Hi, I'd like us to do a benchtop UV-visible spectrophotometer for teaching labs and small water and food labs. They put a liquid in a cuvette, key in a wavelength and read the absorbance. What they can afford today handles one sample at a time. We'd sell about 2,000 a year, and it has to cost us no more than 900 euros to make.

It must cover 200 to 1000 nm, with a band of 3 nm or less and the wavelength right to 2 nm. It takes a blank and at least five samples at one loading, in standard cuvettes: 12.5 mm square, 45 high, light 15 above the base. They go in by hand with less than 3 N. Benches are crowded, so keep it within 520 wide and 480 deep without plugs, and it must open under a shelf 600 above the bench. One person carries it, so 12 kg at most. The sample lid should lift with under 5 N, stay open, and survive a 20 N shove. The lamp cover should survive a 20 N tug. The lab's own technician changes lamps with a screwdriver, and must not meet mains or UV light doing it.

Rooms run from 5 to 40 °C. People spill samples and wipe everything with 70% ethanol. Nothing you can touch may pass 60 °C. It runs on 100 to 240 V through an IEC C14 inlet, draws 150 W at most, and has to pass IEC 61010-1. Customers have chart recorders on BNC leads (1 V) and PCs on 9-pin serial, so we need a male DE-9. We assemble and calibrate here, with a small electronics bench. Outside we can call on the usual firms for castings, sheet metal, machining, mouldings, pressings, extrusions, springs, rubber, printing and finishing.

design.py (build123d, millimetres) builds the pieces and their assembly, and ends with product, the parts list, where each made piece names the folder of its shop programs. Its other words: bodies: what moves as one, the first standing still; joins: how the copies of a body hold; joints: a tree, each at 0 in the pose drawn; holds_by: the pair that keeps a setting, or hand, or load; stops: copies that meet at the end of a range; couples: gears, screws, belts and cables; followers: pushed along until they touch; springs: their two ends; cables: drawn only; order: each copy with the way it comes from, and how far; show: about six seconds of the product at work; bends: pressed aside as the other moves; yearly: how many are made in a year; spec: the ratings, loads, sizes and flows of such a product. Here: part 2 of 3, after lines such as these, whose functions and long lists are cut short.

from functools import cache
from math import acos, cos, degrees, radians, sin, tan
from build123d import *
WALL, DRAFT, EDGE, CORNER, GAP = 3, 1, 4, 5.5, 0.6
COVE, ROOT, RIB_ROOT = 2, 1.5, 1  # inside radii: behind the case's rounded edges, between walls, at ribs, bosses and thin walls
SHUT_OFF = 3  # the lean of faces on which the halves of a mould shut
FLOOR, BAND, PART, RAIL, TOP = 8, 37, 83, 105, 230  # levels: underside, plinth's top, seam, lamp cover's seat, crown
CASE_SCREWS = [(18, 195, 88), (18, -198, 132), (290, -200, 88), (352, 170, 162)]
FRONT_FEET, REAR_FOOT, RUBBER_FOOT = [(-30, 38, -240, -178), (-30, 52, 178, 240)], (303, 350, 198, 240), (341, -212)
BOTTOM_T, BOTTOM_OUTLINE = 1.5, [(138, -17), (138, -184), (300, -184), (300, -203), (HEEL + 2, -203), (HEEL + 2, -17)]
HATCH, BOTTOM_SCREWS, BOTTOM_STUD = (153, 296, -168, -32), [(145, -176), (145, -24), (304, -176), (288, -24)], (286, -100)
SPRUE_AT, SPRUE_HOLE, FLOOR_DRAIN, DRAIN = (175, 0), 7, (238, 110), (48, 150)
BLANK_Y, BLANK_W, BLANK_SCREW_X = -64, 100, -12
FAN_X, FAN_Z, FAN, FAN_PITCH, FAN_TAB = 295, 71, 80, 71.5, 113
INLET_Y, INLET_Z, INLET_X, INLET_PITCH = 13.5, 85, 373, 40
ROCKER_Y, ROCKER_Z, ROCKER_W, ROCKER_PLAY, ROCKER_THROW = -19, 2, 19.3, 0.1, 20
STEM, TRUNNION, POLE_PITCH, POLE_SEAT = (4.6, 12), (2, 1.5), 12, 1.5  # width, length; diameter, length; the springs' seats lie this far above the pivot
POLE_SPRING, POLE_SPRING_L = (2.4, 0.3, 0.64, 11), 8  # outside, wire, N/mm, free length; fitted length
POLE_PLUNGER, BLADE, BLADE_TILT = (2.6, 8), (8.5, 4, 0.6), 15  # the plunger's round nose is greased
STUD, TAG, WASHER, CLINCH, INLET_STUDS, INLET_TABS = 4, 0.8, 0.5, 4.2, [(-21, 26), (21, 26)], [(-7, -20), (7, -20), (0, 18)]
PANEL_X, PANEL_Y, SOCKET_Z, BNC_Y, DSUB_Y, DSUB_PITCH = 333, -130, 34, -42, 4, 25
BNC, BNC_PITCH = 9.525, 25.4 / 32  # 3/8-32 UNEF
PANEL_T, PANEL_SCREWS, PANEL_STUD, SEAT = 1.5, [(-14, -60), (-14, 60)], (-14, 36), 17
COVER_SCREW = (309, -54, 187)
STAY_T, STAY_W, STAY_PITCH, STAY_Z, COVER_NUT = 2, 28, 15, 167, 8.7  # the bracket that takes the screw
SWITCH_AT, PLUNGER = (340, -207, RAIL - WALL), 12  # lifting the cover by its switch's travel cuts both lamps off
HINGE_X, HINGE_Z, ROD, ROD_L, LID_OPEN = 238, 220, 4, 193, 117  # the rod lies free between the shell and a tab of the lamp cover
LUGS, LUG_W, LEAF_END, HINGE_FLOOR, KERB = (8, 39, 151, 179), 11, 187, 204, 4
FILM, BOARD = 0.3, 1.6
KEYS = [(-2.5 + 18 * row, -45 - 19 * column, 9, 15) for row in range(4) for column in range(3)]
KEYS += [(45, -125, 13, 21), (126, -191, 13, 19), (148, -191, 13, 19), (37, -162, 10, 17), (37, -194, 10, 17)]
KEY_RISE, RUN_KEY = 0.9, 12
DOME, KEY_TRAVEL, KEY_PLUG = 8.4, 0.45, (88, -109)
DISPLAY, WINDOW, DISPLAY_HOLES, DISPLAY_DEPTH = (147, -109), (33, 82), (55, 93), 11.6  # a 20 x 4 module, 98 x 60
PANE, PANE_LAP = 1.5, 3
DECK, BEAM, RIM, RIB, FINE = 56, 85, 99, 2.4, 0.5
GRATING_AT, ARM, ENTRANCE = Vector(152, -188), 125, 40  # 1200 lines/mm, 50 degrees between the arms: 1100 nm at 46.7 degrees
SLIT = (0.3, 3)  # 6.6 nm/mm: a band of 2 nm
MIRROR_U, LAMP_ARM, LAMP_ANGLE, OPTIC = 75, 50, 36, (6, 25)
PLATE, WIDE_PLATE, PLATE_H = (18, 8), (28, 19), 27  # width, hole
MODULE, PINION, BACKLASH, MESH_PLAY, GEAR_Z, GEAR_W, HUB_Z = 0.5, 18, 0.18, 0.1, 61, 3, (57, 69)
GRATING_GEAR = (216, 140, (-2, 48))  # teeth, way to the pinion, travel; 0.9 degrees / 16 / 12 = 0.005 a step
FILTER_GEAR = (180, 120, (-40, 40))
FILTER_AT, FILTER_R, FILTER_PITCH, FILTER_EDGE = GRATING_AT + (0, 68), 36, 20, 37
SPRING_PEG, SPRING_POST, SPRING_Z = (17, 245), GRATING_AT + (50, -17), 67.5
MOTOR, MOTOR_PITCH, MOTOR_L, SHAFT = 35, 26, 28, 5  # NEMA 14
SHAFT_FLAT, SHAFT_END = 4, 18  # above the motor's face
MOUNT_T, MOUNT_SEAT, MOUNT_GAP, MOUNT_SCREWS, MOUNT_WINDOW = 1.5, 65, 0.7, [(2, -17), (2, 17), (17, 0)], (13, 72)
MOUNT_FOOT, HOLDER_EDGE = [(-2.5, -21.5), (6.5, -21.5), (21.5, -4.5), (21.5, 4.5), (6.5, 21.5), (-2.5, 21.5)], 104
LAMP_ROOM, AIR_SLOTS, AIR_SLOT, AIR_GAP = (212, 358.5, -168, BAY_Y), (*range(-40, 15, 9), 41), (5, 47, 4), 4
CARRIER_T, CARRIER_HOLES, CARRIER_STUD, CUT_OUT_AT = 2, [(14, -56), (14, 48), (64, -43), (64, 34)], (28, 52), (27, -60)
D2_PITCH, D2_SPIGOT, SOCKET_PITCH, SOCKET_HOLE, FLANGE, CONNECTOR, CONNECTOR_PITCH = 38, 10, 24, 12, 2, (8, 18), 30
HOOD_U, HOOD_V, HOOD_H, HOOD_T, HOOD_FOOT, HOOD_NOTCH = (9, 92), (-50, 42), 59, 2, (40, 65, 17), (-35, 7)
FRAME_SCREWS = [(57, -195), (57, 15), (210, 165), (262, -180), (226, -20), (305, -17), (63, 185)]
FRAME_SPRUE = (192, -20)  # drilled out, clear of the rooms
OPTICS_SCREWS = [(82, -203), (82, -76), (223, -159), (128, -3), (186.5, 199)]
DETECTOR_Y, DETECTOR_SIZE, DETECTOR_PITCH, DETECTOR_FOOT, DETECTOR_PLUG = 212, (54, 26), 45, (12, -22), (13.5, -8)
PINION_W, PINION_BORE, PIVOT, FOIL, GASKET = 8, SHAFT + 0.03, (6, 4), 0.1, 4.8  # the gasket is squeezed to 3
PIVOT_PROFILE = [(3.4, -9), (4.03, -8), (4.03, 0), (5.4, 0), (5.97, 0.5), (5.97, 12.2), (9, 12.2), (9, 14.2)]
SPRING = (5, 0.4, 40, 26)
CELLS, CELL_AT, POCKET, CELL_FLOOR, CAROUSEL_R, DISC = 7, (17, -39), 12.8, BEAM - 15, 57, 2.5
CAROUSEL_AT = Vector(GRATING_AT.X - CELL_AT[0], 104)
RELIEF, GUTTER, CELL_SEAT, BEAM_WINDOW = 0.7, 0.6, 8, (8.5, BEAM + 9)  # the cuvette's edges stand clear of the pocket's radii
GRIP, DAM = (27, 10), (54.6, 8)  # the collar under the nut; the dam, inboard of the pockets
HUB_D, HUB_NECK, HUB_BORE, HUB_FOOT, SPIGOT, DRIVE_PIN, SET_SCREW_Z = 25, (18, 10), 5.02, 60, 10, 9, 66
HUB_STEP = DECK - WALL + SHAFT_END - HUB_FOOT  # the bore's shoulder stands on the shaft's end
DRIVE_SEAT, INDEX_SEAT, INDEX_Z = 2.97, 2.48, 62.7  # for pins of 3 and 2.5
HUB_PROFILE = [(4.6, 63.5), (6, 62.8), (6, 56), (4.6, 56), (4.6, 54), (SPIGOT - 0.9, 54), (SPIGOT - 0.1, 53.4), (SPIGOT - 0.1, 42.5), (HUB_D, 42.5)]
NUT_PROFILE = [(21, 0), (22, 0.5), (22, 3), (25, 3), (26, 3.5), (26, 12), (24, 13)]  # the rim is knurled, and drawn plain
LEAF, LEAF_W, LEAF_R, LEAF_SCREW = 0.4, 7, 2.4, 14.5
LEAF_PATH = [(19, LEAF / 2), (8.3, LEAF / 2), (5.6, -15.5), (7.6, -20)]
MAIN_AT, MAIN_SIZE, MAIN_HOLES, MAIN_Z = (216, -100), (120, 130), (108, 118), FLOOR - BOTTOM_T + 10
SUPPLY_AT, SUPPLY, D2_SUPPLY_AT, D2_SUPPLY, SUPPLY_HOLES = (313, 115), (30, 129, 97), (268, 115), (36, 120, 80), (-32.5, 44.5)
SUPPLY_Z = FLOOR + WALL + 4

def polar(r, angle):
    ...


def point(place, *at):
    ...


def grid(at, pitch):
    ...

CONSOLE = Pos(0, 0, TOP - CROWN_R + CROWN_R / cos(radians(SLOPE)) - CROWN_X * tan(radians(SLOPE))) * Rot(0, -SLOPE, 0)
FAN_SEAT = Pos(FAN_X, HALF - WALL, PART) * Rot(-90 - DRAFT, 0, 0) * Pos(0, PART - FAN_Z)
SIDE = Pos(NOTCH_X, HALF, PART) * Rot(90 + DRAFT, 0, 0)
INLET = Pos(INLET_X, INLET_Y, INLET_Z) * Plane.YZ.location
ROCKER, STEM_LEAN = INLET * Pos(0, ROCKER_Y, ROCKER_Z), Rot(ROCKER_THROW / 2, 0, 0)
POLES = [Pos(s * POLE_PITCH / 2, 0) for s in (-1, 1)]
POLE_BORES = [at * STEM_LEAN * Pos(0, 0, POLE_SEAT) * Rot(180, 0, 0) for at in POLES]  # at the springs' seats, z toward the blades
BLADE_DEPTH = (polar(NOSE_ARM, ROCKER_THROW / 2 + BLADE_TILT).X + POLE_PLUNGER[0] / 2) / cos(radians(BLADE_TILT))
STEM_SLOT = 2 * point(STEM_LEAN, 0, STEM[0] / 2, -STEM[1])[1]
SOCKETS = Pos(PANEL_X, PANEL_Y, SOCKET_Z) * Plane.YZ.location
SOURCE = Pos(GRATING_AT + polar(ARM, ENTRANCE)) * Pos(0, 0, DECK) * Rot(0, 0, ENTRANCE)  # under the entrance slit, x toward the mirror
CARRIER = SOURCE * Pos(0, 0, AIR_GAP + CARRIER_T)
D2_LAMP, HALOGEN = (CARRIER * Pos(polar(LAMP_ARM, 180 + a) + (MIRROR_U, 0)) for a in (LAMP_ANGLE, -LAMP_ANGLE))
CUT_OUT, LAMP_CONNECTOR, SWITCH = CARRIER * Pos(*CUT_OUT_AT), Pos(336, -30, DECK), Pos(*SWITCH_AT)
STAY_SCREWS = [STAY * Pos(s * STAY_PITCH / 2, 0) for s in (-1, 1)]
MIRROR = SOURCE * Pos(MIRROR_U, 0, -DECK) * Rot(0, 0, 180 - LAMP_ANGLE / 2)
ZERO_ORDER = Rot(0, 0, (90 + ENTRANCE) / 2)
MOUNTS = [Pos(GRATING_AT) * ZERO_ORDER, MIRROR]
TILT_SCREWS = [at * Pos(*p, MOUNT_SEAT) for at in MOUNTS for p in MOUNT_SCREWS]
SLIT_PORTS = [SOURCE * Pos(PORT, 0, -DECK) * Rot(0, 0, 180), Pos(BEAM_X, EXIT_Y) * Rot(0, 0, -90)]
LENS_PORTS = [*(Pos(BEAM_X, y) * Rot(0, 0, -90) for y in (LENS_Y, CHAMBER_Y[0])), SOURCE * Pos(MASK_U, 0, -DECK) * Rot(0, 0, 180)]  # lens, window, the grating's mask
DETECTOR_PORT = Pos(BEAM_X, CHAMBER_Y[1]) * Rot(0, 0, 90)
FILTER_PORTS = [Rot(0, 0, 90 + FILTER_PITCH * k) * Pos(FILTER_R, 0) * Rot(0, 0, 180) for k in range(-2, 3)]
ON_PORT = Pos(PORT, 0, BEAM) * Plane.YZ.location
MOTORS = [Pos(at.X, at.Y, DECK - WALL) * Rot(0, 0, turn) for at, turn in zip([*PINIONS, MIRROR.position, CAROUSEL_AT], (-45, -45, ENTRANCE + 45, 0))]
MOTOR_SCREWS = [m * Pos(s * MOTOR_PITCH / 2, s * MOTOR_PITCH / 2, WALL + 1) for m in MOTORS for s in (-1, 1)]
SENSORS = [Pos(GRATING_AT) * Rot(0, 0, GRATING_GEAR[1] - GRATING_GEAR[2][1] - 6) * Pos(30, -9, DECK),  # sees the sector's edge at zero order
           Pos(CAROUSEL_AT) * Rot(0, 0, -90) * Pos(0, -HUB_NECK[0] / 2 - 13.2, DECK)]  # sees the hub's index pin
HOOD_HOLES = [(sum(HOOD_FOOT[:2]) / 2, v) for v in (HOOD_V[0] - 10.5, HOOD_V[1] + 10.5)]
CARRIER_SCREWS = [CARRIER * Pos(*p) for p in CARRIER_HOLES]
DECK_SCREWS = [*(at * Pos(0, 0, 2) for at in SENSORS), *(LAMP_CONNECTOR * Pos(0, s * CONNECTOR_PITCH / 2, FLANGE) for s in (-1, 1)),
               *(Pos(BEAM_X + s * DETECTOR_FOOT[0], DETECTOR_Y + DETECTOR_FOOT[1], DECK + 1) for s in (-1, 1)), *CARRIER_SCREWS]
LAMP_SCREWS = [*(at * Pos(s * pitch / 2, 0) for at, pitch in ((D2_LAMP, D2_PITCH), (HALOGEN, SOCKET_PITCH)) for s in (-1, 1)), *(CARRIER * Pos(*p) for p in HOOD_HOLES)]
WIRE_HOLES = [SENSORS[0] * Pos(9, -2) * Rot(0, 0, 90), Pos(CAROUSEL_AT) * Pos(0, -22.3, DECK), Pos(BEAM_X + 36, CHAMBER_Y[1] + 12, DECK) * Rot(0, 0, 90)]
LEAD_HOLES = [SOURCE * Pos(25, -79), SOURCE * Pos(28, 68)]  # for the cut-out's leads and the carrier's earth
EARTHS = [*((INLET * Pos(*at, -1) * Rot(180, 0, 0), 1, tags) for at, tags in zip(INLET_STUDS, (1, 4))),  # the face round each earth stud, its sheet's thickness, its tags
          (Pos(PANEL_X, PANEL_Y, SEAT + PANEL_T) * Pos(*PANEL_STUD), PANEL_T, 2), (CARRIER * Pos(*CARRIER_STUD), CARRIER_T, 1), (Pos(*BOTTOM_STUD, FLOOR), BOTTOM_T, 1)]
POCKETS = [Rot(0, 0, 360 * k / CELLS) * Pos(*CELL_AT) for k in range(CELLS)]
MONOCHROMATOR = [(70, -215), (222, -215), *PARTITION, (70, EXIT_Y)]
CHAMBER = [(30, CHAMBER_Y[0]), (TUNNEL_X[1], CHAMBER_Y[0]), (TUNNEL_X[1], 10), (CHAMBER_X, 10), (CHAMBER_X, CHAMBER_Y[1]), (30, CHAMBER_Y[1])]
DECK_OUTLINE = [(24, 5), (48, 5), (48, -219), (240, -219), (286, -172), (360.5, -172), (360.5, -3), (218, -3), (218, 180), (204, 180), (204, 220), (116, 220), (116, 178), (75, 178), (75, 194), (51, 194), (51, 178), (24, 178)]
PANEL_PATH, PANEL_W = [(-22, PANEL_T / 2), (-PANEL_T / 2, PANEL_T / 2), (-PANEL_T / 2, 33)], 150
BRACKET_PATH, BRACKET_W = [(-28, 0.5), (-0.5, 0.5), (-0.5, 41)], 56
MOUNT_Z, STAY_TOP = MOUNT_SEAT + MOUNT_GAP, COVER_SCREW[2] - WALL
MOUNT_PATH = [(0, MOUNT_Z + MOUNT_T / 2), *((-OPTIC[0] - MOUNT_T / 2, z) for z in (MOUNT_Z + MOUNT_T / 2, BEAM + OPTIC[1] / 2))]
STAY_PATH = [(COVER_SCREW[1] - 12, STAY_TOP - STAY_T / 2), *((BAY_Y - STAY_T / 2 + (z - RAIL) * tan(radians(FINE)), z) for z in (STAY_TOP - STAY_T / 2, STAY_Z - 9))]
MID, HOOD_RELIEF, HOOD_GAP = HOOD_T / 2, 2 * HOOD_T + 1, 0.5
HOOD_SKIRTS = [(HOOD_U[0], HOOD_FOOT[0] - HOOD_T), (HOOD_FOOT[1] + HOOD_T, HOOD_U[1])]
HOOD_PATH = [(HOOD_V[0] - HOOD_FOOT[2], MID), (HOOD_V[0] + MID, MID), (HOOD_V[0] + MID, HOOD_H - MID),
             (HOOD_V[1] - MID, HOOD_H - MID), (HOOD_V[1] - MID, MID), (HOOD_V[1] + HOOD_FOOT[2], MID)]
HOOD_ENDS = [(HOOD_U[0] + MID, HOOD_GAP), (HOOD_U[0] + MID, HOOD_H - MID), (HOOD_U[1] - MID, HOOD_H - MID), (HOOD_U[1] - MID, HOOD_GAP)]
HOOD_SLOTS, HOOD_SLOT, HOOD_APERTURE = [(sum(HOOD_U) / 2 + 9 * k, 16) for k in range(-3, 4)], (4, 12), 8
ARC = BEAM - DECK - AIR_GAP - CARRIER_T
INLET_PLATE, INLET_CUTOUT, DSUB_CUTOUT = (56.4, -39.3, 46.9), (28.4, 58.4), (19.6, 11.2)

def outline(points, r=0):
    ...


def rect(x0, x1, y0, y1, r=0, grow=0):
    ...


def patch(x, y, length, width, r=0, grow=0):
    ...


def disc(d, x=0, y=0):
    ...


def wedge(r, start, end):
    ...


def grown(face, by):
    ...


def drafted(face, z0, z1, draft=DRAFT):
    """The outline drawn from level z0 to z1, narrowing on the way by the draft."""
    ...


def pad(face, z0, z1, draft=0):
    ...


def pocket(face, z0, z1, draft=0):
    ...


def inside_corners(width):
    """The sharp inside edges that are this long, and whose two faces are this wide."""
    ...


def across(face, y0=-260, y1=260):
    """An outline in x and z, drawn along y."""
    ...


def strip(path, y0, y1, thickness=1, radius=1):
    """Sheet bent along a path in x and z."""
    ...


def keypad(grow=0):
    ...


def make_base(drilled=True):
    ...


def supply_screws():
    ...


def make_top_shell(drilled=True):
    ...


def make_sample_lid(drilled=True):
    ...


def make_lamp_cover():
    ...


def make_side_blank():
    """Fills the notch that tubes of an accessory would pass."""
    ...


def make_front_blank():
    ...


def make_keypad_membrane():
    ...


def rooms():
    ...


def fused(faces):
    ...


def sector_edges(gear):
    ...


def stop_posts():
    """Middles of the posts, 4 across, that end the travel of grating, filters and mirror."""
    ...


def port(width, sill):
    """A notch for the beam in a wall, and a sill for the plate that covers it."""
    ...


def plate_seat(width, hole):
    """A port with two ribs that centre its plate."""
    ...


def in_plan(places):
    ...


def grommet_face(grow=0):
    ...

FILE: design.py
def make_optical_frame():
    with BuildPart() as p:
        pad(grown(outline(DECK_OUTLINE), WALL), DECK - WALL, DECK)
        # The lamp room's wall stiffens the deck, leads the air, and bars the way from the lamp bay to the mains
        pad(rect(*LAMP_ROOM, 4, RIB / 2), RIM + 2, DECK, -FINE)
        pocket(rect(*LAMP_ROOM, 4, -RIB / 2), RIM + 2, DECK, FINE)
        pocket(fused(rooms()[:2]), DECK, RIM + 2)
        pocket(grown(fused(rooms()[:2]), 4.2), RIM - 4.5, RIM + 2, -DRAFT)
        pad(grown(fused(rooms()), RIB / 2), RIM, DECK, -FINE)
        for room in rooms():
            pocket(grown(room, -RIB / 2), RIM, DECK, FINE)
        fillet(inside_corners(WALL).filter_by_position(Axis.Z, 0, BEAM), ROOT)
        pocket(grown(outline(DECK_OUTLINE), 2 * WALL) - outline(DECK_OUTLINE, 4), DECK - WALL, DECK + ROOT, -DRAFT)
        with Locations(*SLIT_PORTS, *LENS_PORTS):
            plate_seat(*PLATE)
        with Locations(DETECTOR_PORT):
            plate_seat(*WIDE_PLATE)
        with Locations((MONOCHROMATOR[0][0], -140)), GridLocations(0, 12, 1, 9):  # vanes trap the zero order
            pad(rect(0, 11, -0.7, 0.7), RIM - 5, DECK, -FINE)
        with Locations(CAROUSEL_AT):  # a dam keeps spills from motor and sensor
            pad(disc(DAM[0] + 4.4) - disc(DAM[0]), DECK, DECK + DAM[1], DRAFT)
        with Locations(DRAIN):  # they leave by a spout, through a pillar of the base
            pad(disc(7.4), DECK - WALL, DECK - 12, DRAFT)
            pocket(disc(4.6), DECK - 12, DECK - WALL, FINE)
            pocket(disc(4.4), DECK - WALL, DECK, -20)
        with Locations(*OPTICS_SCREWS):
            pad(disc(7.6), RIM, DECK, -DRAFT)
            pocket(disc(4), RIM - 9, DECK - WALL, -DRAFT)
            pocket(disc(2.4), RIM, RIM - 9)
        with Locations(*FRAME_SCREWS):
            pad(disc(7.8), DECK, DECK + 9, DRAFT)
            pocket(disc(3), DECK + 9, DECK - WALL, FINE)
        with Locations(GRATING_AT, FILTER_AT):
            pad(disc(9.5), DECK, HUB_Z[0], DRAFT)
            pad(disc(9.5), DECK - WALL, HUB_Z[0] - 10, DRAFT)
            pocket(disc(PIVOT[1]), HUB_Z[0], HUB_Z[0] - 10)
        with Locations(*stop_posts()):
            pad(disc(4.1), DECK, GEAR_Z + GEAR_W, 0.6)
        with Locations(SPRING_POST):
            pad(disc(3.2), DECK, SPRING_Z + 3.5, FINE)
        with Locations(*in_plan(CARRIER_SCREWS)):
            pad(disc(6.6), DECK, DECK + AIR_GAP, DRAFT)
        with Locations(*in_plan(DECK_SCREWS)):
            pad(disc(6.6), DECK - WALL, DECK - 9.5, DRAFT)
            pocket(disc(2.4), DECK + AIR_GAP, DECK - 9.5)
        fillet(inside_corners(1.5 * WALL), RIB_ROOT)
        with Locations(*in_plan(MOTOR_SCREWS)):
            pad(disc(7.6), DECK, DECK + 1)
        for places, d in ((MOTORS, 22.2), (MOTOR_SCREWS, 3.4), ([HALOGEN], SOCKET_HOLE), (LEAD_HOLES, 10), ([Pos(*FRAME_SPRUE)], SPRUE_HOLE)):
            with Locations(*in_plan(places)):
                pocket(disc(d), DECK + 1, DECK - WALL)
        u0, u1, width = AIR_SLOT
        for places, face in ((WIRE_HOLES, grommet_face()), ([LAMP_CONNECTOR], patch(0, 0, *CONNECTOR, grow=0.3)),
                             ([SOURCE * Pos(0, v) for v in AIR_SLOTS], rect(u0, u1, -width / 2, width / 2, 1.9))):
            with Locations(*places):
                pocket(face, 0, -WALL)
    return p.part


def gasket_outline():
    return grown(outline(CHAMBER), 5)


def room_lid(covered, screws):
    """A lid that lies on the walls, with a skirt round them; a tongue reaches under the chamber's gasket."""
    pad(grown(covered, 3.6), RIM - 4, RIM + 2, DRAFT)
    pocket(grown(covered, 1.6), RIM - 4, RIM, DRAFT)
    pocket(gasket_outline(), RIM - 4, RIM + 2, -DRAFT)
    pad((grown(outline(CHAMBER), 7.2) - grown(outline(CHAMBER), 2.8)) & grown(covered, -1.7), RIM, RIM - 2, DRAFT)
    with Locations(*screws):
        pocket(disc(3.8), RIM, RIM + 2)


def make_optics_lid():
    with BuildPart() as p:
        room_lid(fused(rooms()[:-2]), OPTICS_SCREWS[:-1])
        for room in rooms()[:2]:  # a rib laps the top edges of slits and mask
            pad(grown(room, -2.8) - grown(room, -4.4), RIM, RIM - 4, DRAFT)
    return p.part


def make_detector_lid():
    with BuildPart() as p:
        room_lid(rooms()[-1], OPTICS_SCREWS[-1:])
    return p.part


def gasket_face():
    return gasket_outline() - grown(outline(CHAMBER), -1.8)


def make_chamber_gasket():
    with BuildPart() as p:
        pad(gasket_face(), 0, GASKET)
    return p.part


def teeth(count, angles):
    """Involute teeth, 20 degrees, at the given angles."""
    pitch = MODULE * count / 2
    base, root, tip = pitch * cos(radians(20)), pitch - 1.25 * MODULE, pitch + MODULE

    def half(r):
        roll = acos(base / max(r, base))
        return 90 / count + degrees(tan(radians(20)) - radians(20) - tan(roll) + roll - BACKLASH / 4 / pitch)

    left, right = (Edge.make_three_point_arc(*(polar(r, side * half(r)) for r in (max(base, root - 0.1), pitch, tip))) for side in (1, -1))
    foot = Wire.make_polygon([left @ 0, polar(root - 0.3, half(root)), polar(root - 0.3, -half(root)), right @ 0], close=False)
    tooth = Face(Wire([right, Edge.make_three_point_arc(right @ 1, (tip, 0), left @ 1), left, *foot.edges()]))
    return [tooth.rotate(Axis.Z, a) for a in angles]


def sector(gear):
    count, mesh, _ = gear
    first, last = sector_edges(gear)
    angles = [a for k in range(-60, 60) if first + 1 < (a := mesh + 360 * k / count) < last - 1]
    return wedge(MODULE * (count / 2 - 1.25), first, last) + teeth(count, angles)


def optic_seat():
    """A hub, and three bosses for the inserts under an optic's mount."""
    pad(disc(10), GEAR_Z + GEAR_W, HUB_Z[1], FINE)
    pad(disc(10), GEAR_Z, HUB_Z[0], FINE)
    with Locations(*MOUNT_SCREWS):
        pad(disc(8), GEAR_Z + GEAR_W, MOUNT_SEAT)
        pocket(disc(4), GEAR_Z, MOUNT_SEAT)


def mount_foot():
    return outline(MOUNT_FOOT, 2) - [disc(3.4, *at) for at in MOUNT_SCREWS]


def make_optic_mount():
    """An optic that is bonded flush with its top and sides has its apex on the axis, facing x."""
    half, top = MOUNT_WINDOW[0] / 2, MOUNT_WINDOW[1]
    with BuildPart() as p:
        add(strip(MOUNT_PATH, -OPTIC[1] / 2, OPTIC[1] / 2, MOUNT_T, MOUNT_T))
        pad(mount_foot(), MOUNT_Z, MOUNT_Z + MOUNT_T)
        pocket(rect(-10, half, -half, half), MOUNT_Z, top)
    return p.part


def make_grating_sector():
    with BuildPart() as p:
        pad(sector(GRATING_GEAR) + disc(44), GEAR_Z, GEAR_Z + GEAR_W)
        with Locations(ZERO_ORDER):
            optic_seat()
        with Locations(polar(*SPRING_PEG)):
            pad(disc(3.06), GEAR_Z + GEAR_W, SPRING_Z + 3.5, FINE)
        pocket(disc(PIVOT[0]), *HUB_Z)
    return p.part


def make_filter_sector():
    """Between two ports its wall shuts the beam, for the dark reading and while the instrument is idle."""
    corners = [[polar(r / cos(radians(FILTER_PITCH / 2)), 90 + FILTER_PITCH * (k - 2.5)) for k in range(6)] for r in (FILTER_R - 1.3, FILTER_R + 0.9)]
    with BuildPart() as p:
        pad(sector(FILTER_GEAR) + wedge(FILTER_R + 3, FILTER_EDGE, 90) + disc(14), GEAR_Z, GEAR_Z + GEAR_W)
        pad(disc(10), GEAR_Z, HUB_Z[0], FINE)
        pad(disc(10), GEAR_Z, HUB_Z[1], FINE)
        pad(outline(corners[1] + corners[0][::-1]), BEAM + 6, GEAR_Z + GEAR_W, -FINE)
        with Locations(*FILTER_PORTS):
            port(6, (7, GEAR_Z + GEAR_W))
        fillet(inside_corners(1).filter_by(Plane.XY).filter_by_position(Axis.Z, *HUB_Z), RIB_ROOT)
        pocket(disc(PIVOT[0]), *HUB_Z)
    return p.part


def shaft_section(d):
    return disc(d) - rect(d / 2 - 0.5, d, -d, d)


def make_mirror_holder():
    """Its hub stands on the shoulder of the shaft's flat."""
    with BuildPart() as p:
        pad(disc(14) + wedge(22, -HOLDER_EDGE, HOLDER_EDGE), GEAR_Z, GEAR_Z + GEAR_W)
        optic_seat()
        pocket(shaft_section(SHAFT + 0.1), *HUB_Z)
    return p.part


def make_pinion():
    with BuildPart() as p:
        pad(disc(MODULE * (PINION - 2.5)) + teeth(PINION, [360 * k / PINION for k in range(PINION)]), 0, PINION_W)
        pocket(shaft_section(PINION_BORE), 0, PINION_W)
    return p.part


def turned(profile):
    with BuildSketch(Plane.XZ) as s:
        add(outline([(d / 2, z) for d, z in profile]))
    revolve(s.sketch, Axis.Z)


def make_pivot_pin():
    with BuildPart() as p:
        turned([(0, PIVOT_PROFILE[0][1]), *PIVOT_PROFILE, (0, PIVOT_PROFILE[-1][1])])
    return p.part


def make_slit():
    with BuildPart() as p:
        pad(patch(0, 0, PLATE[0], PLATE_H, 1) - patch(0, 0, *SLIT), 0, FOIL)
    return p.part


def make_lens_plate(size=PLATE):
    with BuildPart() as p:
        pad(patch(0, 0, size[0], PLATE_H, 1) - disc(size[1]), 0, 1)
    return p.part


def make_detector_lens_plate():
    return make_lens_plate(WIDE_PLATE)


def carrier_face():
    holes = [(LAMP_SCREWS + [CUT_OUT], CLINCH), (CARRIER_SCREWS, 3.4), ([D2_LAMP], D2_SPIGOT + 0.15), ([HALOGEN], SOCKET_HOLE), ([CARRIER * Pos(*CARRIER_STUD)], STUD)]
    plate = rect(sum(HOOD_U) / 2, HOOD_U[1], *HOOD_V, 2) + rect(HOOD_U[0], HOOD_FOOT[1] + 5, HOOD_V[0] - 19, HOOD_V[1] + 19, 4)
    plate -= [disc(48, MIRROR_U), rect(MIRROR_U, HOOD_U[1], -20, 20)]
    return plate - [disc(d, *point(CARRIER.inverse() * at, 0, 0)[:2]) for places, d in holes for at in places]


def make_lamp_carrier():
    """Bright sheet that takes lamps and house off the plastic deck, and shades it."""
    with BuildPart() as p:
        pad(carrier_face(), 0, -CARRIER_T)
    return p.part


def make_lamp_house():
    (u0, u1), (v0, v1), corner = HOOD_U, HOOD_V, HOOD_T + HOOD_GAP
    with BuildPart() as p:
        add(strip(HOOD_PATH, HOOD_RELIEF - u1, -HOOD_RELIEF - u0, HOOD_T, HOOD_T).rotate(Axis.Z, 90))
        for beside_foot in ((u0, HOOD_FOOT[0]), (HOOD_FOOT[1], u1)):
            pocket(rect(*beside_foot, -80, 80), 0, HOOD_RELIEF)
        add(strip(HOOD_ENDS, v0 + HOOD_RELIEF, v1 - HOOD_RELIEF, HOOD_T, HOOD_T))
        # Below the bends the walls widen and close the corners
        walls = [rect(*skirt, v, v + HOOD_T) for skirt in HOOD_SKIRTS for v in (v0, v1 - HOOD_T)]
        for wall in walls + [rect(u, u + HOOD_T, v0 + corner, v1 - corner) for u in (u0, u1 - HOOD_T)]:
            pad(wall, HOOD_GAP, HOOD_H - HOOD_RELIEF)
        for at in HOOD_SLOTS:
            add(across(patch(*at, *HOOD_SLOT, 1.9)), mode=Mode.SUBTRACT)
        with BuildSketch(Plane.YZ), Locations((0, ARC)):
            Circle(HOOD_APERTURE / 2)
        extrude(amount=u0 + HOOD_T, mode=Mode.SUBTRACT)
        pocket(patch(u1, HOOD_NOTCH[0], 3 * HOOD_T, HOOD_NOTCH[1]), 0, HOOD_NOTCH[1])  # for the deuterium lamp's sleeved lead
        with Locations(*HOOD_HOLES):
            pocket(disc(4), 0, HOOD_T)
    return p.part


def make_cover_bracket():
    """Holds the lamp cover to the shell, clear of the optical bench and its heat."""
    with BuildPart() as p:
        add(strip(STAY_PATH, -STAY_W / 2, STAY_W / 2, STAY_T, STAY_T).moved(Pos(COVER_SCREW[0], 0) * Rot(0, 0, 90)))
        pocket(disc(COVER_NUT, *COVER_SCREW[:2]), STAY_TOP, STAY_TOP - STAY_T)
        with Locations(*STAY_SCREWS):
            pocket(disc(CLINCH), 1, -STAY_T - 1)
    return p.part


def make_detector_bracket():
    with BuildPart() as p:
        add(strip(BRACKET_PATH, -BRACKET_W / 2, BRACKET_W / 2))
        with Locations((DETECTOR_FOOT[1], 0)), GridLocations(0, 2 * DETECTOR_FOOT[0], 1, 2):
            pocket(disc(3.4), 0, 1)
        with BuildSketch(Plane.YZ), Locations((0, BEAM - DECK)), GridLocations(DETECTOR_PITCH, 0, 2, 1):
            Circle(2.1)
        extrude(amount=-1, mode=Mode.SUBTRACT)
    return p.part


# Carousel

def cell_pockets():
    """The cuvette is pushed against a land between two round reliefs, and its leaf has a channel opposite."""
    half = POCKET / 2
    room = patch(0, 0, POCKET, POCKET) + rect(0, 10.3, -LEAF_W / 2 - 0.3, LEAF_W / 2 + 0.3, RIB_ROOT) + [disc(2 * RELIEF, -half, s * (half - RELIEF)) for s in (-1, 1)]
    pin = drafted(room, CELL_FLOOR - GUTTER, RAIL, -FINE)
    return [pin.fillet(GUTTER, pin.edges().group_by(Axis.Z)[0]).moved(at) for at in POCKETS]


def beam_windows():
    width, head = BEAM_WINDOW
    window = drafted(rect(-width / 2, width / 2, POCKET / 2, 10), head, CELL_FLOOR - DISC, -SHUT_OFF)
    return [window.moved(at * Rot(0, 0, turn)) for at in POCKETS for turn in (0, 180)]

def make_carousel():
    side = POCKET / 2 + 2.3
    flank = [(-side, side), (side, side), (side, 6.1), (12.6, 6.1)]
    with BuildPart() as p:
        pad(disc(2 * CAROUSEL_R - 2), RAIL - DISC, RAIL - 1)
        with Locations(*POCKETS):
            pad(outline(flank + [(x, -y) for x, y in flank[::-1]], 1.2), RAIL - DISC, CELL_FLOOR - DISC, FINE)
        fillet(inside_corners(DISC), RIB_ROOT)
        with BuildPart():
            pad(disc(2 * CAROUSEL_R), RAIL - 8, RAIL, 2)
            fillet(edges().sort_by(Axis.Z)[-1], 1.5)
            pocket(disc(2 * CAROUSEL_R - 4), RAIL - 8, RAIL - DISC, 2)
            for boss in (disc(SPIGOT + 4.4), disc(GRIP[0]) - disc(GRIP[0] - 4)):  # the nut's seat, and a collar to lift it by
                pad(boss, RAIL, RAIL + GRIP[1], DRAFT)
            fillet(inside_corners(DISC), RIB_ROOT)
        add(cell_pockets() + beam_windows(), mode=Mode.SUBTRACT)
        with Locations(*POCKETS):
            pad(patch(0, 0, CELL_SEAT, CELL_SEAT, 1), CELL_FLOOR, CELL_FLOOR - GUTTER, -45)
            pad(disc(5, LEAF_SCREW), RAIL - DISC, RAIL - 8, DRAFT)
            pocket(disc(1.75, LEAF_SCREW), RAIL, RAIL - 8)
            pocket(patch(0, 0, POCKET + 2.2, POCKET + 2.2), RAIL, RAIL - 1.5, 30)
        pocket(disc(SPIGOT + 0.1), RAIL + GRIP[1], RAIL - DISC)
        pocket(disc(3.2, -DRIVE_PIN), RAIL + RIB_ROOT, RAIL - DISC)
    return p.part


def make_cell_spring():
    with BuildPart() as p:
        add(strip(LEAF_PATH, -LEAF_W / 2, LEAF_W / 2, LEAF, LEAF_R))
        pocket(disc(2.4, LEAF_SCREW), 0, LEAF)
    return p.part


def make_carousel_hub():
    seat = RAIL - DISC - HUB_FOOT
    with BuildPart() as p:
        turned([(0, HUB_PROFILE[0][1]), *HUB_PROFILE, (HUB_D, HUB_NECK[1]), HUB_NECK, (HUB_NECK[0], 0),
                (HUB_BORE, 0), (HUB_BORE, HUB_STEP), (4, HUB_STEP), (4, HUB_STEP + 2), (0, HUB_STEP + 3.2)])
        pocket(disc(DRIVE_SEAT, -DRIVE_PIN), seat, seat - 6)
        add(across(disc(INDEX_SEAT, 0, INDEX_Z - HUB_FOOT), HUB_NECK[0] / 2 - 5, HUB_D), mode=Mode.SUBTRACT)
        with BuildSketch(Plane.YZ), Locations((0, SET_SCREW_Z - HUB_FOOT)):
            Circle(1.5)
        extrude(amount=HUB_D, mode=Mode.SUBTRACT)
    return p.part


def make_thumb_nut():
    with BuildPart() as p:
        turned([(6, 0), *NUT_PROFILE, (6, NUT_PROFILE[-1][1])])
    return p.part


def make_hinge_rod():
    with BuildPart() as p:
        pad(disc(ROD), 0, ROD_L)
        chamfer(p.edges().filter_by(GeomType.CIRCLE), 0.5)
    return p.part


# Rear plates and boards

def inlet_plate_face():
    width, low, high = INLET_PLATE
    return rect(-width / 2, width / 2, low, high, 2) - [patch(0, 0, *INLET_CUTOUT, 1), *(disc(STUD, *at) for at in INLET_STUDS), *(disc(CLINCH, s * INLET_PITCH / 2) for s in (-1, 1))]


def make_inlet_plate():
    with BuildPart() as p:
        pad(inlet_plate_face(), 0, -1)
    return p.part


def socket_holes():
    """A D hole that keeps the BNC socket from turning, and the cut-out of a DE-9."""
    return [disc(9.8, BNC_Y) - patch(BNC_Y, -6.3, 10, 4), patch(DSUB_Y, 0, *DSUB_CUTOUT, 2), *(disc(3.2, DSUB_Y + s * DSUB_PITCH / 2) for s in (-1, 1))]


def make_connector_plate():
    with BuildPart() as p:
        add(strip(PANEL_PATH, -PANEL_W / 2, PANEL_W / 2, PANEL_T, PANEL_T))
        with Locations(*PANEL_SCREWS):
            pocket(disc(3.6), 0, PANEL_T)
        pocket(disc(STUD, *PANEL_STUD), 0, PANEL_T)
        with BuildSketch(Plane.YZ), Locations((0, SOCKET_Z - SEAT)):
            add(socket_holes())
        extrude(amount=-PANEL_T, mode=Mode.SUBTRACT)
    return p.part


def bottom_face():
    return outline(BOTTOM_OUTLINE, 2) - [disc(d, *at) for d, places in ((3.8, BOTTOM_SCREWS), (CLINCH, grid(MAIN_AT, MAIN_HOLES)), (STUD, [BOTTOM_STUD])) for at in places]


def make_bottom_plate():
    """It carries the main board, which is plugged and trimmed from below while the optics stay in place."""
    with BuildPart() as p:
        pad(bottom_face(), 0, BOTTOM_T)
    return p.part


def make_main_board():
    with BuildPart() as p:
        with BuildSketch():
            Rectangle(*MAIN_SIZE)
            with GridLocations(*MAIN_HOLES, 2, 2):
                Circle(1.6, mode=Mode.SUBTRACT)
        extrude(amount=BOARD)
    return p.part


def make_detector_board():
    with BuildPart() as p:
        with BuildSketch():
            Rectangle(*DETECTOR_SIZE)
            with GridLocations(DETECTOR_PITCH, 0, 2, 1):
                Circle(1.6, mode=Mode.SUBTRACT)
        extrude(amount=BOARD)
    return p.part


def make_keypad_board():
    with BuildPart() as p:
        pad(keypad() - patch(*DISPLAY, *WINDOW, 1, PANE_LAP + 0.6), 0, BOARD)
    return p.part


def make_display_pane():
    """Bonded under the membrane's window, it keeps spills out."""
    with BuildPart() as p:
        pad(patch(0, 0, *WINDOW, 1, PANE_LAP), 0, PANE)
    return p.part


# Bought units and standard parts

def make_screw(d, length, head, height):
    with BuildPart() as p:
        turned([(0, -length), (0.75 * d, -length), (d, 0.4 - length), (d, 0), (head, 0), (head, height / 2), (0.62 * head, height), (0, height)])
        for size in ((head / 2, head / 8), (head / 8, head / 2)):
            pocket(patch(0, 0, *size), height, height / 2)
    return p.part


def make_round(*profile):
    with BuildPart() as p:
        turned(profile)
    return p.part


def hexagon(flats):
    return outline([polar(flats / 3 ** 0.5, 60 * k) for k in range(6)])


def make_nut(d, flats, height):
    with BuildPart() as p:
        pad(hexagon(flats) - disc(d), 0, height)
    return p.part


def make_tube(d, bore, length):
    return make_round((bore, 0), (d, 0), (d, length), (bore, length))


def make_dowel(d, length):
    return make_round((0, 0), (d - 0.6, 0), (d, 0.3), (d, length - 0.3), (d - 0.6, length), (0, length))


def make_clinch_nut(d, shank, body, height):
    return make_round((d, -0.9), (shank, -0.9), (shank, 0), (body, 0), (body, height), (d, height))


def make_grommet():
    with BuildPart() as p:
        pad(grommet_face(), 0, -WALL)
        for z0, z1 in ((0, 1.5), (-WALL, -WALL - 1.5)):
            pad(grommet_face(1.3), z0, z1, 20)
        pocket(disc(4), 1.5, -WALL - 1.5)
    return p.part


def make_block(x, y, z):
    with BuildPart() as p:
        pad(patch(0, 0, x, y), 0, z)
    return p.part


def make_stepper():
    with BuildPart() as p:
        pad(patch(0, 0, MOTOR, MOTOR, 4), 0, -MOTOR_L)
        pad(disc(22), 0, 2)
        pocket(disc(SHAFT + 0.05), 2, -20)
        with GridLocations(MOTOR_PITCH, MOTOR_PITCH, 2, 2):
            pocket(disc(3), 0, -4.5)
    return p.part


def make_stepper_shaft():
    with BuildPart() as p:
        pad(disc(SHAFT), -19.95, SHAFT_FLAT)
        pad(shaft_section(SHAFT), SHAFT_FLAT, SHAFT_END)
    return p.part


def make_concave(radius):
    """A square mirror or grating with its apex at the origin, facing x."""
    with BuildPart() as p:
        pad(rect(-OPTIC[0], 4, -OPTIC[1] / 2, OPTIC[1] / 2), -OPTIC[1] / 2, OPTIC[1] / 2)
        with Locations((radius, 0)):
            Sphere(radius, mode=Mode.SUBTRACT)
    return p.part


def make_lens(d, radius, thickness):
    with BuildPart() as p:
        pad(disc(d), 0, thickness + 1)
        with Locations((0, 0, thickness - radius)):
            Sphere(radius, mode=Mode.INTERSECT)
    return p.part


def make_deuterium_lamp():
    with BuildPart() as p:
        pad(disc(30), 0, 50)
        fillet(p.edges().sort_by(Axis.Z)[-1], 10)
        pad(patch(0, 0, 45, 33, 14) - [disc(3.4, s * D2_PITCH / 2) for s in (-1, 1)], 0, FLANGE)
        pad(disc(D2_SPIGOT), 0, -3)
    return p.part


def make_lamp_connector():
    with BuildPart() as p:
        pad(patch(0, 0, 11, CONNECTOR_PITCH + 8, 2) - [disc(3.4, 0, s * CONNECTOR_PITCH / 2) for s in (-1, 1)], 0, FLANGE)
        pad(patch(0, 0, *CONNECTOR), -10, 10)
        pocket(patch(0, 0, *CONNECTOR, grow=-1), 0, 10)
    return p.part


def make_lamp_plug():
    with BuildPart() as p:
        pad(patch(0, 0, *CONNECTOR, grow=-1), 0, 10)
        pad(patch(0, 0, *CONNECTOR), 10, 22)
    return p.part


def make_cut_out():
    with BuildPart() as p:
        pad(disc(3), 0, -5)
        pad(hexagon(14), 0, 3)
        pad(disc(16), 3, 12)
        with GridLocations(10, 0, 2, 1):
            pad(patch(0, 0, 0.8, 6.3), 12, 20)
    return p.part


def make_cover_switch():
    with BuildPart() as p:
        pad(patch(0, 0, 28, 13, 1), 0, -16)
        pad(disc(BNC), 0, 8)
        pad(disc(5), 8, PLUNGER)
        with GridLocations(16, 0, 2, 1):
            pad(patch(0, 0, 0.8, 6.3), -16, -24)
    return p.part


def make_lamp_socket():
    with BuildPart() as p:
        pad(patch(0, 0, 32, 9, 4) - [disc(3.4, s * SOCKET_PITCH / 2) for s in (-1, 1)], 0, FLANGE)
        pad(disc(17), 0, 8)
        with GridLocations(0, 4, 1, 2):  # G4
            pocket(disc(0.7), 8, 0.5)
    return p.part


def make_halogen_lamp():
    with BuildPart() as p:
        turned([(0, 6), (9, 6), (9, 22), (2, 26), (0, 26)])
        pad(patch(0, 0, 3, 8), 0, 6)
        with GridLocations(0, 4, 1, 2):
            pad(disc(0.7), 0, -7)
    return p.part


def make_snap_dome():
    return make_round((DOME, 0), (DOME, FOIL), (4, KEY_TRAVEL + FOIL), (4, KEY_TRAVEL), (DOME - 1, 0))


def make_dome_crown():
    return make_round((0, KEY_TRAVEL), (3.95, KEY_TRAVEL), (3.95, KEY_TRAVEL + FOIL), (2, KEY_RISE), (0, KEY_RISE))


def make_home_sensor():
    with BuildPart() as p:
        pad(rect(-3.5, 3.5, -4, 4) - disc(3.2), 0, 2)
        pad(rect(-3.5, 3.5, 3.5, 12), 0, 12.5)
        pocket(rect(-4, 4, 6.3, 13), 4, 9)
    return p.part


def make_cuvette():
    with BuildPart() as p:
        pad(patch(0, 0, 12.5, 12.5), 0, 45)
        pocket(patch(0, 0, 10, 10), 1.25, 45)
    return p.part


def make_supply(size):
    with BuildPart() as p:
        pad(patch(0, 0, *size[:2]), 0, size[2])
        with Locations(*((0, y) for y in SUPPLY_HOLES)):
            pocket(disc(3), 0, 6)
    return p.part


def make_fan():
    with BuildPart() as p:
        pad(patch(0, 0, FAN, FAN, 4) - disc(FAN - 3), 0, -25)
        pad(disc(30) + patch(0, 0, FAN - 1, 3) + patch(0, 0, 3, FAN - 1), -22, -25)
        pad(disc(8), -22, -8)
        with GridLocations(FAN_PITCH, FAN_PITCH, 2, 2):
            pocket(disc(4.3), 0, -25)
    return p.part


def make_fan_rotor():
    with BuildPart() as p:
        pad(disc(30), -3, -21.9)
        with PolarLocations(25, 7), Locations((0, 0, -12)):
            Box(23, 20, 1.2, rotation=(40, 0, 0))
        pocket(disc(8.1), -22, -7.9)
    return p.part


def ridge(length, depth):
    """A line in y and z that falls both ways by the blade's tilt."""
    return [(y, -depth - abs(y) * tan(radians(BLADE_TILT))) for y in (-length / 2, 0, length / 2)]


def make_mains_inlet():
    with BuildPart() as p:
        pad(outline([(25.5, 0), (12, 35.5), (-12, 35.5), (-25.5, 0), (-12, -35.5), (12, -35.5)], 5), 0, 3)
        pad(patch(0, 0, 28, 58, 2), -32, 4)
        with Locations((0, 17)):  # IEC 60320 C14
            pocket(outline([(-12.2, 8.2), (-12.2, -3), (-7, -8.2), (7, -8.2), (12.2, -3), (12.2, 8.2)], 1), 4, -13)
            for x, y, tip in ((-7, 2, -1), (7, 2, -1), (0, -2, 2)):
                pad(patch(x, y, 2, 4), -13, tip)
        pocket(patch(0, 0, 25, 11) - patch(0, 0, 24, 10), 4, 3)  # fuse drawer
        pocket(patch(0, ROCKER_Y, ROCKER_W + ROCKER_PLAY, 15), 4, -6)
        with BuildSketch(Plane.YZ), Locations((ROCKER_Y, ROCKER_Z)):
            add(outline([(STEM_SLOT / 2, 0), (-STEM_SLOT / 2, 0), *ridge(STEM_SLOT, BLADE_DEPTH + BLADE[2])]))
        extrude(amount=(ROCKER_W + ROCKER_PLAY) / 2, both=True, mode=Mode.SUBTRACT)
        with Locations((0, ROCKER_Y, ROCKER_Z)):
            Cylinder((TRUNNION[0] + ROCKER_PLAY) / 2, ROCKER_W + 2 * (TRUNNION[1] + ROCKER_PLAY), rotation=(0, 90, 0), mode=Mode.SUBTRACT)
        with Locations(*INLET_TABS):
            pad(patch(0, 0, 0.8, 6.3), -32, -40)
        with Locations((0, 0, 3)), GridLocations(INLET_PITCH, 0, 2, 1):
            CounterSinkHole(1.6, 3.36)
    return p.part


def make_rocker():
    with BuildPart() as p:
        with BuildSketch(Plane.YZ):
            add(outline([(-6.3, -1), (6.3, -1), (6.3, 6), (0, 3.5), (-6.3, 3.5)]))
            add(rect(-STEM[0] / 2, STEM[0] / 2, -STEM[1], 0), rotation=ROCKER_THROW / 2)
        extrude(amount=ROCKER_W / 2, both=True)
        Cylinder(TRUNNION[0] / 2, ROCKER_W + 2 * TRUNNION[1], rotation=(0, 90, 0))
        with Locations(*POLE_BORES):
            pocket(disc(POLE_PLUNGER[0] + ROCKER_PLAY), 0, POLE_SEAT + STEM[1])
    return p.part


def make_rocker_plunger():
    d, length = POLE_PLUNGER
    with BuildPart() as p:
        pad(disc(d), 0, length - d / 2)
        with Locations((0, 0, length - d / 2)):
            Sphere(d / 2)
    return p.part


def make_contact_blade():
    with BuildPart() as p:
        with BuildSketch(Plane.YZ):
            add(outline(ridge(BLADE[0], BLADE_DEPTH) + ridge(BLADE[0], BLADE_DEPTH + BLADE[2])[::-1]))
        extrude(amount=BLADE[1] / 2, both=True)
    return p.part


def make_bnc_socket():
    with BuildPart() as p:
        turned([(0, -12), (2, -12), (2, -8), (BNC, -8), (BNC, 7), (9.6, 7), (9.6, 19), (0, 19)])
        pocket(patch(0, -6, 10, 4), 0, -8)
        pad(hexagon(14), 0, 3)
        with Locations((0, 0, 15)):
            Cylinder(1, 11, rotation=(90, 0, 0))
        pocket(disc(8.3) - disc(4.7), 11, 19)
        pocket(disc(1.4), 12, 19)
    return p.part


def make_serial_socket():
    shell = outline([(-9.5, 4.6), (-7.9, -4.6), (7.9, -4.6), (9.5, 4.6)], 2.5)  # IEC 60807-3, DE-9
    with BuildPart() as p:
        pad(patch(0, 0, 31, 12.5, 1) - [disc(3, s * DSUB_PITCH / 2) for s in (-1, 1)], -1, -5)
        pad(shell, -10, 5)
        pocket(grown(shell, -0.5), -1, 5)
        with Locations(*((1.385 * k, 1.42 * (-1) ** k) for k in range(-4, 5))):
            pad(disc(1), -1, 4)
    return p.part


def make_screw_lock():
    with BuildPart() as p:
        pad(hexagon(4.8), 0, 5)
        pad(disc(3), 0, -5)
        pocket(disc(2.6), 5, 1)
    return p.part


def make_display():
    with BuildPart() as p:
        pad(patch(0, 0, 60, 98) - [disc(3.2, *at) for at in grid((0, 0), DISPLAY_HOLES)], 0, -BOARD)
        pad(patch(0, 0, 40, 97), 0, 9.4)
        pad(patch(-DISPLAY_HOLES[0] / 2, 0, 2.5, 41), -BOARD, -8)
    return p.part


PEG = GRATING_AT + polar(*SPRING_PEG) + (0, 0, SPRING_Z)
SPRING_WAY = (SPRING_POST + (0, 0, SPRING_Z) - PEG).normalized()
SPRING_ENDS = PEG + SPRING_WAY * 1.5, SPRING_POST + (0, 0, SPRING_Z) - SPRING_WAY * 1.5
SPRING_L = (SPRING_ENDS[1] - SPRING_ENDS[0]).length

if __name__ == "__main__":
    FLIP, TURRET, ON_BEAM = Rot(180, 0, 0), Pos(CAROUSEL_AT), Pos(0, 0, BEAM)
    pinion_turns = [gear[1] + 180 + 180 / PINION for gear in (GRATING_GEAR, FILTER_GEAR)]
    shafts = [Pos(m.position) * Rot(0, 0, a) for m, a in zip(MOTORS, (*pinion_turns, MIRROR.orientation.Z, 0))]
    glasses = [Pos(FILTER_AT) * at * ON_PORT for at in FILTER_PORTS]
    stepper, shaft, pinion, pivot, slit, lens_plate, mount = make_stepper(), make_stepper_shaft(), make_pinion(), make_pivot_pin(), make_slit(), make_lens_plate(), make_optic_mount()
    leaf, glass, screw_lock, standoff = make_cell_spring(), make_block(10.5, 14, 2), make_screw_lock(), make_tube(CLINCH, 3, 6)
    m3, m3_long, st22, st29 = make_screw(3, 6, 5.6, 2.4), make_screw(3, 8, 5.6, 2.4), make_screw(2.2, 6.5, 4.2, 1.8), make_screw(2.9, 9.5, 5.5, 2.4)
    st35, st48 = make_screw(3.5, 13, 6.6, 2.9), make_screw(4.8, 13, 9.1, 4)
    dome, dome_crown, sensor, grommet, wave_washer = make_snap_dome(), make_dome_crown(), make_home_sensor(), make_grommet(), make_tube(7, 3.2, WASHER)
    stud, tag, earth_washer, earth_nut = make_tube(STUD, 0, 10), make_tube(8, 4.3, TAG), make_tube(9, 4.3, WASHER), make_nut(STUD, 7, 3.2)
    m3_sunk = make_round((0, -8), (3, -8), (3, -1.86), (6.7, 0), (0, 0))
    clinch, insert, panel_nut, board_standoff = make_clinch_nut(3, CLINCH, 6.3, 1.5), make_tube(4, 3, -4), make_nut(BNC, 12.7, 3), make_tube(CLINCH, 3, 10)
    plunger, blade, pole_spring = make_rocker_plunger(), make_contact_blade(), make_tube(POLE_SPRING[0], POLE_SPRING[0] - 2 * POLE_SPRING[1], POLE_SPRING_L)
    assembly = Compound(children=[
        Location() * make_base(),  # Base-1
        Location() * make_top_shell(),  # Top shell-1
        Location() * make_sample_lid(),  # Sample lid-1
        Location() * make_lamp_cover(),  # Lamp cover-1
        Location() * make_front_blank(),  # Front blank-1
        SIDE * make_side_blank(),  # Side blank-1
        Pos(HINGE_X, LEAF_END + 0.6 - ROD_L, HINGE_Z) * Rot(-90, 0, 0) * make_hinge_rod(),  # Hinge rod-1
        Pos(*RUBBER_FOOT, FLOOR) * make_round((0, 0), (17, 0), (14.3, -FLOOR), (0, -FLOOR)),  # Rubber foot-1
        *[Pos(x, y, z - WALL) * FLIP * st35 for x, y, z in CASE_SCREWS],  # Case screw
        Pos(BLANK_SCREW_X, BLANK_Y, FLOOR - 2) * FLIP * st29,  # Blank screw-1
        Pos(*COVER_SCREW) * make_screw(6, 10, 12, 4.6),  # Cover screw-1
        Location() * make_cover_bracket(),  # Cover bracket-1
        Pos(*COVER_SCREW[:2], STAY_TOP - STAY_T) * FLIP * make_clinch_nut(6, COVER_NUT, 11, 4),  # Cover nut-1
        *[at * Pos(0, 0, WALL + 0.03) * m3_long for at in STAY_SCREWS],  # Bracket screw
        SWITCH * make_cover_switch(),  # Cover switch-1
        SWITCH * Pos(0, 0, WALL) * panel_nut,  # Switch nut-1
        CONSOLE * Pos(0, 0, -FILM) * make_keypad_membrane(),  # Keypad membrane-1
        CONSOLE * Pos(0, 0, -FILM - BOARD) * make_keypad_board(),  # Keypad board-1
        *[CONSOLE * Pos(*key[:2], -FILM) * dome for key in KEYS],  # Snap dome
        *[CONSOLE * Pos(*key[:2], -FILM) * dome_crown for key in KEYS],  # Dome crown
        CONSOLE * Pos(*DISPLAY, -FILM - PANE) * make_display_pane(),  # Display pane-1
        CONSOLE * Pos(*DISPLAY, -DISPLAY_DEPTH) * make_display(),  # Display-1
        *[CONSOLE * Pos(*at, -DISPLAY_DEPTH - BOARD) * FLIP * st29 for at in grid(DISPLAY, DISPLAY_HOLES)],  # Display screw
        FAN_SEAT * make_fan(),  # Fan-1
        FAN_SEAT * make_fan_rotor(),  # Fan rotor-1
        *[FAN_SEAT * Pos(s * FAN_PITCH / 2, FAN_PITCH / 2, WALL) * st48 for s in (-1, 1)],  # Fan screw
        INLET * make_inlet_plate(),  # Inlet plate-1
        INLET * make_mains_inlet(),  # Mains inlet-1
        ROCKER * make_rocker(),  # Mains rocker-1
        *[ROCKER * at * pole_spring for at in POLE_BORES],  # Rocker spring
        *[ROCKER * at * Pos(0, 0, POLE_SPRING_L) * plunger for at in POLE_BORES],  # Rocker plunger
        *[ROCKER * at * blade for at in POLES],  # Contact blade
        *[INLET * Pos(s * INLET_PITCH / 2, 0, 3) * m3_sunk for s in (-1, 1)],  # Inlet screw
        *[INLET * Pos(s * INLET_PITCH / 2, 0, -1) * FLIP * clinch for s in (-1, 1)],  # Clinch nut
        *[at * Pos(0, 0, -STAY_T) * FLIP * clinch for at in STAY_SCREWS],  # Clinch nut
        *[at * Pos(0, 0, -CARRIER_T) * FLIP * clinch for at in LAMP_SCREWS + [CUT_OUT]],  # Clinch nut
        *[at * Pos(0, 0, -sheet) * stud for at, sheet, _ in EARTHS],  # Earth stud
        *[at * Pos(0, 0, k * TAG) * tag for at, _, tags in EARTHS for k in range(tags)],  # Earth tag
        *[at * Pos(0, 0, tags * TAG) * earth_washer for at, _, tags in EARTHS],  # Earth washer
        *[at * Pos(0, 0, tags * TAG + WASHER) * earth_nut for at, _, tags in EARTHS],  # Earth nut
        Pos(PANEL_X, PANEL_Y, SEAT) * make_connector_plate(),  # Connector plate-1
        *[Pos(PANEL_X + x, PANEL_Y + y, SEAT + PANEL_T) * st29 for x, y in PANEL_SCREWS],  # Plate screw
        SOCKETS * Pos(BNC_Y, 0) * make_bnc_socket(),  # Recorder socket-1
        SOCKETS * Pos(BNC_Y, 0, -PANEL_T) * FLIP * panel_nut,  # Socket nut-1
        SOCKETS * Pos(DSUB_Y, 0, 1 - PANEL_T) * make_serial_socket(),  # Serial socket-1
        *[SOCKETS * Pos(DSUB_Y + s * DSUB_PITCH / 2, 0) * screw_lock for s in (-1, 1)],  # Screw lock
        Pos(*SUPPLY_AT, SUPPLY_Z) * make_supply(SUPPLY),  # Power supply-1
        Pos(*D2_SUPPLY_AT, SUPPLY_Z) * make_supply(D2_SUPPLY),  # Deuterium supply-1
        *[Pos(*at, SUPPLY_Z - WALL) * FLIP * m3 for at in supply_screws()],  # Supply screw
        Pos(0, 0, FLOOR - BOTTOM_T) * make_bottom_plate(),  # Bottom plate-1
        *[Pos(*at, FLOOR - BOTTOM_T) * FLIP * st29 for at in BOTTOM_SCREWS],  # Bottom screw
        *[Pos(*at, FLOOR - BOTTOM_T) * board_standoff for at in grid(MAIN_AT, MAIN_HOLES)],  # Board standoff
        Pos(*MAIN_AT, MAIN_Z) * make_main_board(),  # Main board-1
        *[Pos(*at, MAIN_Z + BOARD) * m3 for at in grid(MAIN_AT, MAIN_HOLES)],  # Board screw
        Location() * make_optical_frame(),  # Optical frame-1
        *[Pos(*at, DECK - 2 * WALL) * FLIP * st35 for at in FRAME_SCREWS],  # Frame screw
        Location() * make_optics_lid(),  # Optics lid-1
        Location() * make_detector_lid(),  # Detector lid-1
        *[Pos(*at, RIM + 2) * st29 for at in OPTICS_SCREWS],  # Optics screw
        Pos(0, 0, RAIL - WALL - GASKET) * make_chamber_gasket(),  # Chamber gasket-1
        *[at * stepper for at in MOTORS],  # Stepper
        *[at * shaft for at in shafts],  # Stepper shaft
        *[at * wave_washer for at in MOTOR_SCREWS],  # Motor washer
        *[at * Pos(0, 0, WASHER) * m3_long for at in MOTOR_SCREWS],  # Motor screw
        *[at * Pos(0, 0, SHAFT_FLAT) * pinion for at in shafts[:2]],  # Pinion
        *[Pos(at.X, at.Y, HUB_Z[0]) * pivot for at in (GRATING_AT, FILTER_AT)],  # Pivot pin
        Pos(GRATING_AT) * make_grating_sector(),  # Grating sector-1
        Pos(GRATING_AT) * ZERO_ORDER * ON_BEAM * make_concave(136),  # Grating-1
        Plane(SPRING_ENDS[0], z_dir=SPRING_WAY).location * make_tube(SPRING[0], SPRING[0] - 2 * SPRING[1], SPRING_L),  # Backlash spring-1
        *[at * sensor for at in SENSORS],  # Home sensor
        *[at * grommet for at in WIRE_HOLES],  # Grommet
        Pos(FILTER_AT) * make_filter_sector(),  # Filter sector-1
        glasses[0] * glass,  # Violet filter-1
        glasses[1] * glass,  # Blue filter-1
        glasses[3] * glass,  # Yellow filter-1
        glasses[4] * glass,  # Red filter-1
        MIRROR * make_mirror_holder(),  # Mirror holder-1
        MIRROR * ON_BEAM * make_concave(60),  # Source mirror-1
        *[at * mount for at in MOUNTS],  # Optic mount
        *[at * insert for at in TILT_SCREWS],  # Mount insert
        *[at * wave_washer for at in TILT_SCREWS],  # Mount washer
        *[at * Pos(0, 0, MOUNT_GAP + MOUNT_T) * m3 for at in TILT_SCREWS],  # Tilt screw
        *[at * ON_PORT * slit for at in SLIT_PORTS],  # Slit
        *[at * ON_PORT * lens_plate for at in LENS_PORTS],  # Lens plate
        DETECTOR_PORT * ON_PORT * make_detector_lens_plate(),  # Detector lens plate-1
        LENS_PORTS[0] * ON_PORT * Pos(0, 0, 1) * make_lens(12.7, 18.4, 2.9),  # Lens-1
        LENS_PORTS[1] * ON_PORT * Pos(0, 0, 1) * make_tube(15, 0, 1),  # Window-1
        DETECTOR_PORT * ON_PORT * Pos(0, 0, 1) * make_lens(20, 13.8, 6.3),  # Detector lens-1
        CARRIER * make_lamp_carrier(),  # Lamp carrier-1
        D2_LAMP * make_deuterium_lamp(),  # Deuterium lamp-1
        LAMP_CONNECTOR * make_lamp_connector(),  # Lamp connector-1
        LAMP_CONNECTOR * make_lamp_plug(),  # Lamp plug-1
        HALOGEN * make_lamp_socket(),  # Lamp socket-1
        HALOGEN * Pos(0, 0, 8) * make_halogen_lamp(),  # Halogen lamp-1
        CUT_OUT * make_cut_out(),  # Thermal cut-out-1
        *[at * st29 for at in DECK_SCREWS],  # Deck screw
        CARRIER * make_lamp_house(),  # Lamp house-1
